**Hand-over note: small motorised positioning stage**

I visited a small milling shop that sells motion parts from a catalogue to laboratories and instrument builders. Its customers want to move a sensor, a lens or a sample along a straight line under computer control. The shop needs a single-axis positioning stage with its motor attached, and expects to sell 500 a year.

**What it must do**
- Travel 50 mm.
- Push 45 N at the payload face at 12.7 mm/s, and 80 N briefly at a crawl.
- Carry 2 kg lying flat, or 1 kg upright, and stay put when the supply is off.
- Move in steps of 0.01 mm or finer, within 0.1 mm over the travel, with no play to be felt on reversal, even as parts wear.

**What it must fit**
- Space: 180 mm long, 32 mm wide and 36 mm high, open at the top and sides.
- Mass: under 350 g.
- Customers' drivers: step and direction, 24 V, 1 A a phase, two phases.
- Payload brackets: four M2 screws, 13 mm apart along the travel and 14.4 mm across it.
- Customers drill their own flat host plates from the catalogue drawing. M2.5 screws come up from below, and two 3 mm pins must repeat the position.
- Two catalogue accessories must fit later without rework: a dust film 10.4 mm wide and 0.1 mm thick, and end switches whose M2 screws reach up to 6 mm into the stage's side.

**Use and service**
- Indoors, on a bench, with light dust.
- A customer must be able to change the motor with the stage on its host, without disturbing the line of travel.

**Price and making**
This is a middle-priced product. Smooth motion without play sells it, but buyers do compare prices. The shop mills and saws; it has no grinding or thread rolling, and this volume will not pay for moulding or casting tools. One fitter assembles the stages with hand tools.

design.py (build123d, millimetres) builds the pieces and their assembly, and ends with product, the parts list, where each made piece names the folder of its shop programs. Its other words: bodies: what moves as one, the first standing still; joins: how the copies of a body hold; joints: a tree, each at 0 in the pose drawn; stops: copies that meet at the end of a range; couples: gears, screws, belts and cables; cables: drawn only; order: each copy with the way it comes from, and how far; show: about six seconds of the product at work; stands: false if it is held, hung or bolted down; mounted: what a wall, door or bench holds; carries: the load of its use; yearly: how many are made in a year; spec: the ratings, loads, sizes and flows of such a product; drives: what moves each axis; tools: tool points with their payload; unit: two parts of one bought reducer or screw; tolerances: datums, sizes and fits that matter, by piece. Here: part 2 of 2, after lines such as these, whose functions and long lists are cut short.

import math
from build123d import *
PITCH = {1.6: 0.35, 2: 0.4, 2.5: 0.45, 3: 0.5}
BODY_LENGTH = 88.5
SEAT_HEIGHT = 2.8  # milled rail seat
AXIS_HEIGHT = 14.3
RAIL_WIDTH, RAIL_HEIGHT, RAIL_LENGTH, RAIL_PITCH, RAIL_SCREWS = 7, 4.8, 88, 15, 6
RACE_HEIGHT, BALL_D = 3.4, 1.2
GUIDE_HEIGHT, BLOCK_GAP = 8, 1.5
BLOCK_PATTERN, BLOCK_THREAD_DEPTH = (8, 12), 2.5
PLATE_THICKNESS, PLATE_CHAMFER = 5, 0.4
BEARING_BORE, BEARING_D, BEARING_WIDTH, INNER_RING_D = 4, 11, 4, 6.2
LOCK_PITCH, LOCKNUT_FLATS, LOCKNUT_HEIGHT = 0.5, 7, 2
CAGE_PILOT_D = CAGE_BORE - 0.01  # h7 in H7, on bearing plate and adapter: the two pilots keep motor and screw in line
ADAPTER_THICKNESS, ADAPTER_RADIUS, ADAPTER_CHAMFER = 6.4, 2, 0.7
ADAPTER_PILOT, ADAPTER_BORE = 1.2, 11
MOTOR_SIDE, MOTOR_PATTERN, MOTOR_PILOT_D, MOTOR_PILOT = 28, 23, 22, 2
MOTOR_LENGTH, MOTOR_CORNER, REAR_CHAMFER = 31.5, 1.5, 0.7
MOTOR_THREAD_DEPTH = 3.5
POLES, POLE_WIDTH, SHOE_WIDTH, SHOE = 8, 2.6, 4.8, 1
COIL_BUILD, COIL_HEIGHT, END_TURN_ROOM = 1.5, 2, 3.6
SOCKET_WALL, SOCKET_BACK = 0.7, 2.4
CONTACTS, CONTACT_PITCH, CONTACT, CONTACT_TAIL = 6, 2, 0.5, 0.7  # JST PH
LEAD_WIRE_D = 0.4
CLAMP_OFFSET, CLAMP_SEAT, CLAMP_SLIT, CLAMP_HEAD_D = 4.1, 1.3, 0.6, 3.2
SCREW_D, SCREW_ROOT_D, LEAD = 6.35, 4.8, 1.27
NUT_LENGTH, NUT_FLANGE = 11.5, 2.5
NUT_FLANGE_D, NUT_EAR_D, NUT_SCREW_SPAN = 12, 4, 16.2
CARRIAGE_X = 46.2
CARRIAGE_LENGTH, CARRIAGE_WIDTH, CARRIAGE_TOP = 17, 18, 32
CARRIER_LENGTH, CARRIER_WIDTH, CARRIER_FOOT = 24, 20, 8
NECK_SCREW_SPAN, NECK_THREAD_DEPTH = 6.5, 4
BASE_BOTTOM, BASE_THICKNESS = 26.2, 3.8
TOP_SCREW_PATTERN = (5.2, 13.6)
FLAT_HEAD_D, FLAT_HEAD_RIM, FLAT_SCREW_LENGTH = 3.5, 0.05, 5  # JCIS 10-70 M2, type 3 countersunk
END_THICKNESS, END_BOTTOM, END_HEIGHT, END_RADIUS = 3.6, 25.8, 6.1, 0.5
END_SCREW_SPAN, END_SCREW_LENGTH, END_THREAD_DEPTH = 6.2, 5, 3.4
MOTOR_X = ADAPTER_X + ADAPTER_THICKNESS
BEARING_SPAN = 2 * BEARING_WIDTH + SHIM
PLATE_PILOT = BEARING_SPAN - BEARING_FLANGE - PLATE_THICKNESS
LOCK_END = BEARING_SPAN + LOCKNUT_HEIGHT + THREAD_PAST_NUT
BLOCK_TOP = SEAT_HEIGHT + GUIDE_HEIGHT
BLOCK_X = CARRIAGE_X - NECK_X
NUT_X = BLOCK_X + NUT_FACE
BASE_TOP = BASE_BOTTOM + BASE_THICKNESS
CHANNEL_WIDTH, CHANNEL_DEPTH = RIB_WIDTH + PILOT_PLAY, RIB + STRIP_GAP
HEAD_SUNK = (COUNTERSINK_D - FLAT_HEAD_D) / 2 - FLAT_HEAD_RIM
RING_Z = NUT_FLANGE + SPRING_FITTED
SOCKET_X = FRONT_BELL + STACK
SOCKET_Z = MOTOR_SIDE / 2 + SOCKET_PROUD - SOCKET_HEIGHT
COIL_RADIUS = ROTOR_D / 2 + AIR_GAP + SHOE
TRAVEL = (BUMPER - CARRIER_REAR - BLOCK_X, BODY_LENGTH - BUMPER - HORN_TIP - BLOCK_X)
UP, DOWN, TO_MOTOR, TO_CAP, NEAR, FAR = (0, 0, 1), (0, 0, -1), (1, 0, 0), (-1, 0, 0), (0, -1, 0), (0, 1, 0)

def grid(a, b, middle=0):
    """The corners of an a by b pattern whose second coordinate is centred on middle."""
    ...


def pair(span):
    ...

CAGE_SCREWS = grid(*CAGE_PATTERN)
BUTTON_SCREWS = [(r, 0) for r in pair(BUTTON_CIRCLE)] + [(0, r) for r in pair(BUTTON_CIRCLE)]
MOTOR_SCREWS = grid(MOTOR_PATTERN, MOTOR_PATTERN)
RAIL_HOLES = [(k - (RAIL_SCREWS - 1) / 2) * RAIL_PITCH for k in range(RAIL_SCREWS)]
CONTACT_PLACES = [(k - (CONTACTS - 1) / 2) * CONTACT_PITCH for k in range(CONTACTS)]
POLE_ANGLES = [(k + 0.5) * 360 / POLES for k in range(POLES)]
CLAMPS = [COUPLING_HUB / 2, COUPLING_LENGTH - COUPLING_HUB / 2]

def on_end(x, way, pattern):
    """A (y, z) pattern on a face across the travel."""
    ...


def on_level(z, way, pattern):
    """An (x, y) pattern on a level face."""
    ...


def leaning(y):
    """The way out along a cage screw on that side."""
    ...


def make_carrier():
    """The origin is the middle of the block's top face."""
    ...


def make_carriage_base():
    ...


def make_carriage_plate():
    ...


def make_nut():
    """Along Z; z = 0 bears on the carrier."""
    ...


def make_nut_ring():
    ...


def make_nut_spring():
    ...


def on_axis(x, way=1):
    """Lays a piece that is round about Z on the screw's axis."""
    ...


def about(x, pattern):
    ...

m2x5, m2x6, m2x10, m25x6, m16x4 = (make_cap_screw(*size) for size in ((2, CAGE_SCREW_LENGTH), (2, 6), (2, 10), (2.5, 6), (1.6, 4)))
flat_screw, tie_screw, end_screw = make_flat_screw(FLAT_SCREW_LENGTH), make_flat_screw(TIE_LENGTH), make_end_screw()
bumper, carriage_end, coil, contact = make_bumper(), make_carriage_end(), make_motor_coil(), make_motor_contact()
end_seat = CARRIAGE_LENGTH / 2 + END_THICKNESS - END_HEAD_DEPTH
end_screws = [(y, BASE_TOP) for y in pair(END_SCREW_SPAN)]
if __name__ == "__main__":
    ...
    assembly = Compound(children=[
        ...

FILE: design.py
        Location((BLOCK_X, 0, BLOCK_TOP)) * make_carrier(),  # Carrier-1
        *[place * m2x10 for place in on_level(BLOCK_TOP + CARRIER_FOOT, UP, about(BLOCK_X, grid(*BLOCK_PATTERN)))],  # Carrier screw
        on_axis(NUT_X) * make_nut(),  # Nut-1
        on_axis(NUT_X + NUT_FLANGE) * make_nut_spring(),  # Nut spring-1
        on_axis(NUT_X + RING_Z) * make_nut_ring(),  # Nut ring-1
        *[place * m2x6 for place in on_end(NUT_X + NUT_FLANGE, TO_MOTOR, [(y, AXIS_HEIGHT) for y in pair(NUT_SCREW_SPAN)])],  # Nut screw
        Location((CARRIAGE_X, 0, BASE_BOTTOM)) * make_carriage_base(),  # Carriage base-1
        *[place * flat_screw for place in on_level(BASE_TOP - CHANNEL_DEPTH - HEAD_SUNK, UP, [(CARRIAGE_X + x, 0) for x in pair(NECK_SCREW_SPAN)])],  # Base screw
        Location((CARRIAGE_X, 0, BASE_TOP)) * make_carriage_plate(),  # Carriage plate-1
        *[place * flat_screw for place in on_level(CARRIAGE_TOP - HEAD_SUNK, UP, about(CARRIAGE_X, grid(*TOP_SCREW_PATTERN)))],  # Top screw
        *[Location((CARRIAGE_X + x, 0, END_BOTTOM), (0, 0, angle)) * carriage_end for x, angle in zip(pair(CARRIAGE_LENGTH), (180, 0))],  # Carriage end
        *[place * end_screw for place in on_end(CARRIAGE_X - end_seat, TO_CAP, end_screws) + on_end(CARRIAGE_X + end_seat, TO_MOTOR, end_screws)],  # End screw
    ])


def copies(name, count):
    return [f"{name}-{k + 1}" for k in range(count)]


def thread(male, d, start, end, pitch=None):
    return {"male": male, "d": d, "pitch": pitch or PITCH[d], "from": list(start), "to": list(end)}


def made(folder, material, finish, **more):
    return {"folder": folder, "material": material, "finish": finish, **more}


def winding_lead(contact, angle, finish):
    """From a contact's tail, behind the end turns, to the coil at that angle from the top."""
    x, radius = MOTOR_X + SOCKET_X, COIL_RADIUS + COIL_HEIGHT / 2
    tail = (x + SOCKET_BACK - CONTACT / 2, CONTACT_PLACES[contact], AXIS_HEIGHT + SOCKET_Z - CONTACT_TAIL)
    y, z = radius * math.sin(math.radians(angle)), AXIS_HEIGHT + radius * math.cos(math.radians(angle))
    return {"d": LEAD_WIRE_D, "finish": finish, "through": [["frame", tail, DOWN], ["frame", (x + COIL_BUILD, y, z), TO_CAP]]}


ALLOY, RED, CLEAR = "aluminium 6061-T6", "#a8242c anodised aluminium", "aluminium"
MOTOR = "NEMA 11 high-torque hybrid stepper motor 28 x 31.5, 1.8 deg, 1 A, 2.5 mH, 0.09 N m holding, with 6-way socket"
SCREW_SET = "precision rolled lead screw 1/4-20 Acme, PTFE-coated, ends machined, with anti-backlash nut of acetal with PTFE"
GUIDE = "miniature linear guide size 7, preloaded, rail 88 long tapped M3 from below"
FIXED_BEARING, TAIL_BEARING = "flanged ball bearing F694ZZ 4x11x4", "ball bearing MR83ZZ 3x8x3"
FLAT_SCREW = {"bought": "precision countersunk screw JCIS 10-70 type 3 M2x5", "material": "stainless steel 304", "finish": "stainless steel",
              "threads": [thread(True, 2, (0, 0, 1 - FLAT_HEAD_D / 2 - FLAT_HEAD_RIM), (0, 0, -FLAT_SCREW_LENGTH))]}
BRIGHT = {"finish": "stainless steel"}

product = {
    "name": "Miniature lead screw stage",
    "yearly": 500,
    "pieces": {
        "Body": made("body", "aluminium 6063-T6", CLEAR),
        "End cap": made("end_cap", ALLOY, RED),
        "Bearing plate": made("bearing_plate", ALLOY, RED),
        "Cage": made("cage", ALLOY, RED),
        "Adapter": made("adapter", ALLOY, CLEAR),
        "Carrier": made("carrier", ALLOY, "#18181a anodised aluminium"),
        "Carriage base": made("carriage_base", ALLOY, CLEAR),
        "Carriage plate": made("carriage_plate", ALLOY, RED),
        "Carriage end": made("carriage_end", "acetal (POM)", "white plastic"),
        "Bumper": made("bumper", "rubber NBR", "black rubber"),
        "Motor case": {"bought": MOTOR, "material": "steel", "finish": "#1c2220 paint", "grams": 69,
                       "threads": [thread(False, 2.5, (0, y, z), (MOTOR_THREAD_DEPTH, y, z)) for y, z in MOTOR_SCREWS]},
        "Motor rotor": {"bought": MOTOR, "material": "steel", "finish": "steel", "grams": 26},
        "Motor bearing": {"bought": MOTOR, "material": "bearing steel 100Cr6", "finish": "steel", "grams": 1.1},
        "Motor coil": {"bought": MOTOR, "material": "copper", "finish": "copper", "grams": 1.3},
        "Motor tie screw": {"bought": MOTOR, "material": "steel", "finish": "blackened steel", "grams": 0.6},
        "Motor socket": {"bought": MOTOR, "material": "PA6", "finish": "#cfc4b8 plastic", "grams": 0.4},
        "Motor contact": {"bought": MOTOR, "material": "brass", "finish": "tin", "grams": 0.01},
        "Lead screw": {"bought": SCREW_SET, "material": "stainless steel 303", "finish": "#2a2c2e paint", "grams": 18,
                       "threads": [thread(True, BEARING_BORE, (0, 0, BEARING_SPAN), (0, 0, LOCK_END), LOCK_PITCH)]},
        "Nut": {"bought": SCREW_SET, "material": "acetal (POM)", "finish": "black plastic", "grams": 0.9},
        "Nut ring": {"bought": SCREW_SET, "material": "acetal (POM)", "finish": "black plastic", "grams": 0.15},
        "Nut spring": {"bought": SCREW_SET, "material": "stainless spring steel 301", "finish": "stainless steel", "grams": 0.3},
        "Coupling": {"bought": "slit coupling 12.7 x 14, clamp hubs, bored 3 and 5 mm, 0.2 N m", "material": "aluminium 7075-T6", "finish": "#55585c paint", "grams": 3,
                     "threads": [thread(False, 1.6, (x, -CLAMP_SLIT / 2, -CLAMP_OFFSET), (x, -CLAMP_OFFSET, -CLAMP_OFFSET)) for x in CLAMPS]},
        "Rail": {"bought": GUIDE, "material": "stainless steel 420", "finish": "steel", "grams": 20,
                 "threads": [thread(False, 3, (x, 0, 0), (x, 0, RAIL_HEIGHT)) for x in RAIL_HOLES]},
        "Block": {"bought": GUIDE, "material": "stainless steel 420", "finish": "steel", "grams": 10,
                  "threads": [thread(False, 2, (x, y, GUIDE_HEIGHT), (x, y, GUIDE_HEIGHT - BLOCK_THREAD_DEPTH)) for x, y in grid(*BLOCK_PATTERN)]},
        "Fixed bearing outer ring": {"bought": FIXED_BEARING, "material": "bearing steel 100Cr6", "finish": "steel", "grams": 1.4},
        "Fixed bearing inner ring": {"bought": FIXED_BEARING, "material": "bearing steel 100Cr6", "finish": "steel", "grams": 0.5},
        "Tail bearing outer ring": {"bought": TAIL_BEARING, "material": "bearing steel 100Cr6", "finish": "steel", "grams": 0.45},
        "Tail bearing inner ring": {"bought": TAIL_BEARING, "material": "bearing steel 100Cr6", "finish": "steel", "grams": 0.15},
        "Shim": {"bought": "shim washer 4 x 6, picked from 0.1 to 0.4 in steps of 0.01", "material": "stainless steel 304", "finish": "stainless steel", "grams": 0.04},
        "Locknut": {"bought": "ISO4035 M4x0.5"},
        "Dowel": {"bought": "ISO2338 2.5x6"},
        "Cap screw": {"bought": "ISO4762 M2x6", **BRIGHT},
        "Plate screw": {"bought": "ISO4762 M2x6", **BRIGHT},
        "Cage screw": {"bought": "ISO4762 M2x5", "finish": "blackened steel"},
        "Nut screw": {"bought": "ISO4762 M2x6", "finish": "blackened steel"},
        "Carrier screw": {"bought": "ISO4762 M2x10", "finish": "blackened steel"},
        "Coupling screw": {"bought": "ISO4762 M1.6x4", "finish": "blackened steel"},
        "Motor screw": {"bought": "ISO4762 M2.5x6", **BRIGHT},
        "Adapter screw": {"bought": "ISO7380 M2.5x6", **BRIGHT},
        "Rail screw": {"bought": "ISO7380 M3x5", **BRIGHT},
        "Base screw": FLAT_SCREW,
        "Top screw": FLAT_SCREW,
        "End screw": {"bought": "precision pan-head screw JCIS 10-70 M1.6x5", "material": "steel", "finish": "blackened steel",
                      "threads": [thread(True, 1.6, (0, 0, 0), (0, 0, -END_SCREW_LENGTH))]},
    },
    "bodies": {
        "frame": ["Body-1"],
        # The ring moves up to 0.7 along its ramps as the nut wears; here it is one with the carriage
        "carriage": ["Block-1", "Carrier-1", "Nut-1", "Nut ring-1", "Nut spring-1", *copies("Bumper", 2), "Carriage base-1", "Carriage plate-1", *copies("Carriage end", 2),
                     *copies("Carrier screw", 4), *copies("Nut screw", 2), *copies("Base screw", 2), *copies("Top screw", 4), *copies("End screw", 4)],
        "spindle": ["Lead screw-1", "Motor rotor-1", "Coupling-1", *copies("Coupling screw", 2), *copies("Fixed bearing inner ring", 2),
                    "Tail bearing inner ring-1", "Shim-1", "Locknut-1"],
    },
    # Screws and locknut go on with medium thread lock; the two screws on the nut's flange take 0.04 N m.
    "joins": [
        ["Coupling-1", "Lead screw-1", "clamp"],
        ["Coupling-1", "Motor rotor-1", "clamp"],
        ["Dowel-1", "Bearing plate-1", "press"],
        *[[pad, "Carrier-1", "glue"] for pad in copies("Bumper", 2)],
    ],
    "joints": [
        {"name": "travel", "type": "slide", "on": "frame", "moves": "carriage", "at": [BLOCK_X, 0, SEAT_HEIGHT + RACE_HEIGHT], "axis": TO_MOTOR, "range": TRAVEL},
        {"name": "screw", "type": "hinge", "on": "frame", "moves": "spindle", "at": [BODY_LENGTH + BEARING_SPAN / 2, 0, AXIS_HEIGHT], "axis": TO_MOTOR},
    ],
    "stops": [
        {"joint": "travel", "at": TRAVEL[0], "between": ["Bumper-2", "End cap-1"]},
        {"joint": "travel", "at": TRAVEL[1], "between": ["Bumper-1", "Bearing plate-1"]},
    ],
    "couples": [{"follows": "screw", "drive": "travel", "ratio": -360 / LEAD, "between": ["Lead screw-1", "Nut-1"], "unit": True}],
    # Thread and guide are greased with a synthetic PTFE grease. The thread's friction is 0.08 to 0.14; at its 4 degree lead angle it locks itself.
    # On 24 V the motor pulls out at 0.06 N m at 600 rpm, and at 0.065 N m at a crawl. At a friction of 0.14 (33% efficiency, 0.008 N m of drag)
    # 45 N at 600 rpm takes 0.036 N m, which leaves 40% in reserve, and 80 N at a crawl takes 0.058 N m.
    "drives": [{"joint": "travel", "by": ["Motor case-1", "Motor rotor-1"], "rated": 45, "peak": 80, "speed": 12.7, "brake": False}],
    "tools": [{"on": "Carriage plate-1", "at": [CARRIAGE_X, 0, CARRIAGE_TOP], "payload_kg": 2}],
    "carries": [{"on": ["Carriage plate-1"], "newtons": 20}],
    # Supply: 24 V, 1 A, to a chopper driver in the host's cabinet; the host's stop button cuts that supply.
    # Motor: two phases of 1 A and 2.7 ohm, reached through the keyed socket (2 A a contact): A on ways 1 and 4, B on ways 3 and 6.
    # The stage has no brake, encoder, switch or fan, and no cable moves. These four leads lie inside the motor's rear bell.
    "cables": [winding_lead(0, -POLE_ANGLES[1], "black plastic"), winding_lead(2, -POLE_ANGLES[0], "green plastic"),
               winding_lead(3, POLE_ANGLES[0], "red plastic"), winding_lead(5, POLE_ANGLES[1], "blue plastic")],
    "order": [
        {"put": ["Body-1"]},
        {"group": "plate unit", "steps": [
            {"put": ["Bearing plate-1"]},
            {"put": ["Dowel-1"], "from": TO_MOTOR, "travel": 10},
            {"put": ["Fixed bearing outer ring-1", "Fixed bearing inner ring-1"], "from": TO_CAP, "travel": 10}]},
        {"put": ["@plate unit"], "from": TO_MOTOR, "travel": 10},
        {"put": copies("Plate screw", 4), "from": TO_MOTOR, "travel": 15},  # left slack
        {"group": "slide unit", "steps": [
            {"put": ["Rail-1", "Block-1"]},
            {"put": ["Carrier-1"], "from": UP, "travel": 10},
            {"put": copies("Carrier screw", 4), "from": UP, "travel": 20},
            {"put": ["Lead screw-1", "Nut-1", "Nut ring-1", "Nut spring-1"], "from": TO_MOTOR, "travel": 100},
            {"put": copies("Nut screw", 2), "from": TO_MOTOR, "travel": 20},
            {"put": ["Bumper-1"], "from": TO_MOTOR, "travel": 10},
            {"put": ["Bumper-2"], "from": TO_CAP, "travel": 10}]},
        # Rail and carrier are pushed in together until the rail stops on the bearing plate, where its holes meet those of the floor.
        {"put": ["@slide unit"], "from": TO_CAP, "travel": 110},
        {"put": copies("Rail screw", RAIL_SCREWS), "from": DOWN, "travel": 10},
        {"put": ["Shim-1"], "from": TO_MOTOR, "travel": 15},
        {"put": ["Fixed bearing outer ring-2", "Fixed bearing inner ring-2"], "from": TO_MOTOR, "travel": 15},
        # After the locknut, the carriage is run up to the bearing plate, and the plate's screws are tightened.
        {"put": ["Locknut-1"], "from": TO_MOTOR, "travel": 15},
        {"put": ["Tail bearing outer ring-1", "Tail bearing inner ring-1"], "from": TO_CAP, "travel": 10},
        {"put": ["End cap-1"], "from": TO_CAP, "travel": 10},
        {"put": copies("Cap screw", 4), "from": TO_CAP, "travel": 15},  # tightened with the carriage at the cap
        {"group": "motor unit", "steps": [
            {"put": ["Motor case-1", "Motor rotor-1", "Motor socket-1", *copies("Motor bearing", 2), *copies("Motor coil", POLES),
                     *copies("Motor contact", CONTACTS), *copies("Motor tie screw", 4)]},
            {"put": ["Adapter-1"], "from": TO_CAP, "travel": 25},
            {"put": copies("Motor screw", 4), "from": TO_CAP, "travel": 15},
            {"put": ["Coupling-1"], "from": TO_CAP, "travel": 15},
            {"put": ["Cage-1"], "from": TO_CAP, "travel": 30},
            *[{"put": [name], "path": [[-7, 0, 0], [0, y, z]]} for name, (y, z) in zip(copies("Adapter screw", 4), BUTTON_SCREWS)]]},
        # For service this unit comes off again with the stage on its host, and lays bare the bearings and the plate's screws.
        {"put": ["@motor unit"], "from": TO_MOTOR, "travel": 20},
        *[{"put": [name], "from": leaning(y), "travel": 25} for name, (y, _) in zip(copies("Cage screw", 4), CAGE_SCREWS)],
        {"put": copies("Coupling screw", 2), "from": FAR, "travel": 20},
        {"put": ["Carriage base-1"], "from": UP, "travel": 10},
        {"put": copies("Base screw", 2), "from": UP, "travel": 10},
        {"put": ["Carriage plate-1"], "from": UP, "travel": 10},
        {"put": copies("Top screw", 4), "from": UP, "travel": 10},
        {"put": copies("Carriage end", 2), "from": UP, "travel": 10},
        {"put": ["End screw-1", "End screw-2"], "from": TO_CAP, "travel": 10},
        {"put": ["End screw-3", "End screw-4"], "from": TO_MOTOR, "travel": 10},
    ],
    "show": [{"move": {"travel": 17}, "seconds": 1.4}, {"move": {"travel": -23}, "seconds": 3.2}, {"move": {"travel": 0}, "seconds": 1.9}],
    "stands": False,
    "mounted": ["Body-1"],
    "tolerances": {
        "Bearing plate": {"features": [{"at": [PLATE_THICKNESS + PLATE_PILOT / 2, CAGE_PILOT_D / 2, AXIS_HEIGHT], "size": "h7", "position": 0.02}]},
        "Adapter": {"features": [{"at": [-ADAPTER_PILOT / 2, CAGE_PILOT_D / 2, 0], "size": "h7", "position": 0.02},
                                 {"at": [ADAPTER_THICKNESS - MOTOR_PILOT / 2, MOTOR_PILOT_D / 2, 0], "size": "H7", "position": 0.02}]},
    },
    "spec": {"grams": 310, "size": [PLATE_THICKNESS + MOTOR_X + MOTOR_LENGTH, MOTOR_SIDE, CARRIAGE_TOP], "volts": 24,
             "loads": [{"on": "Carriage plate-1", "newtons": 45, "way": TO_MOTOR, "at": [CARRIAGE_X, 0, CARRIAGE_TOP]}],
             "work": [{"drive": "screw", "by": "motor", "out": "travel", "travel": 50, "newtons": 45, "rated": 60}]},
}
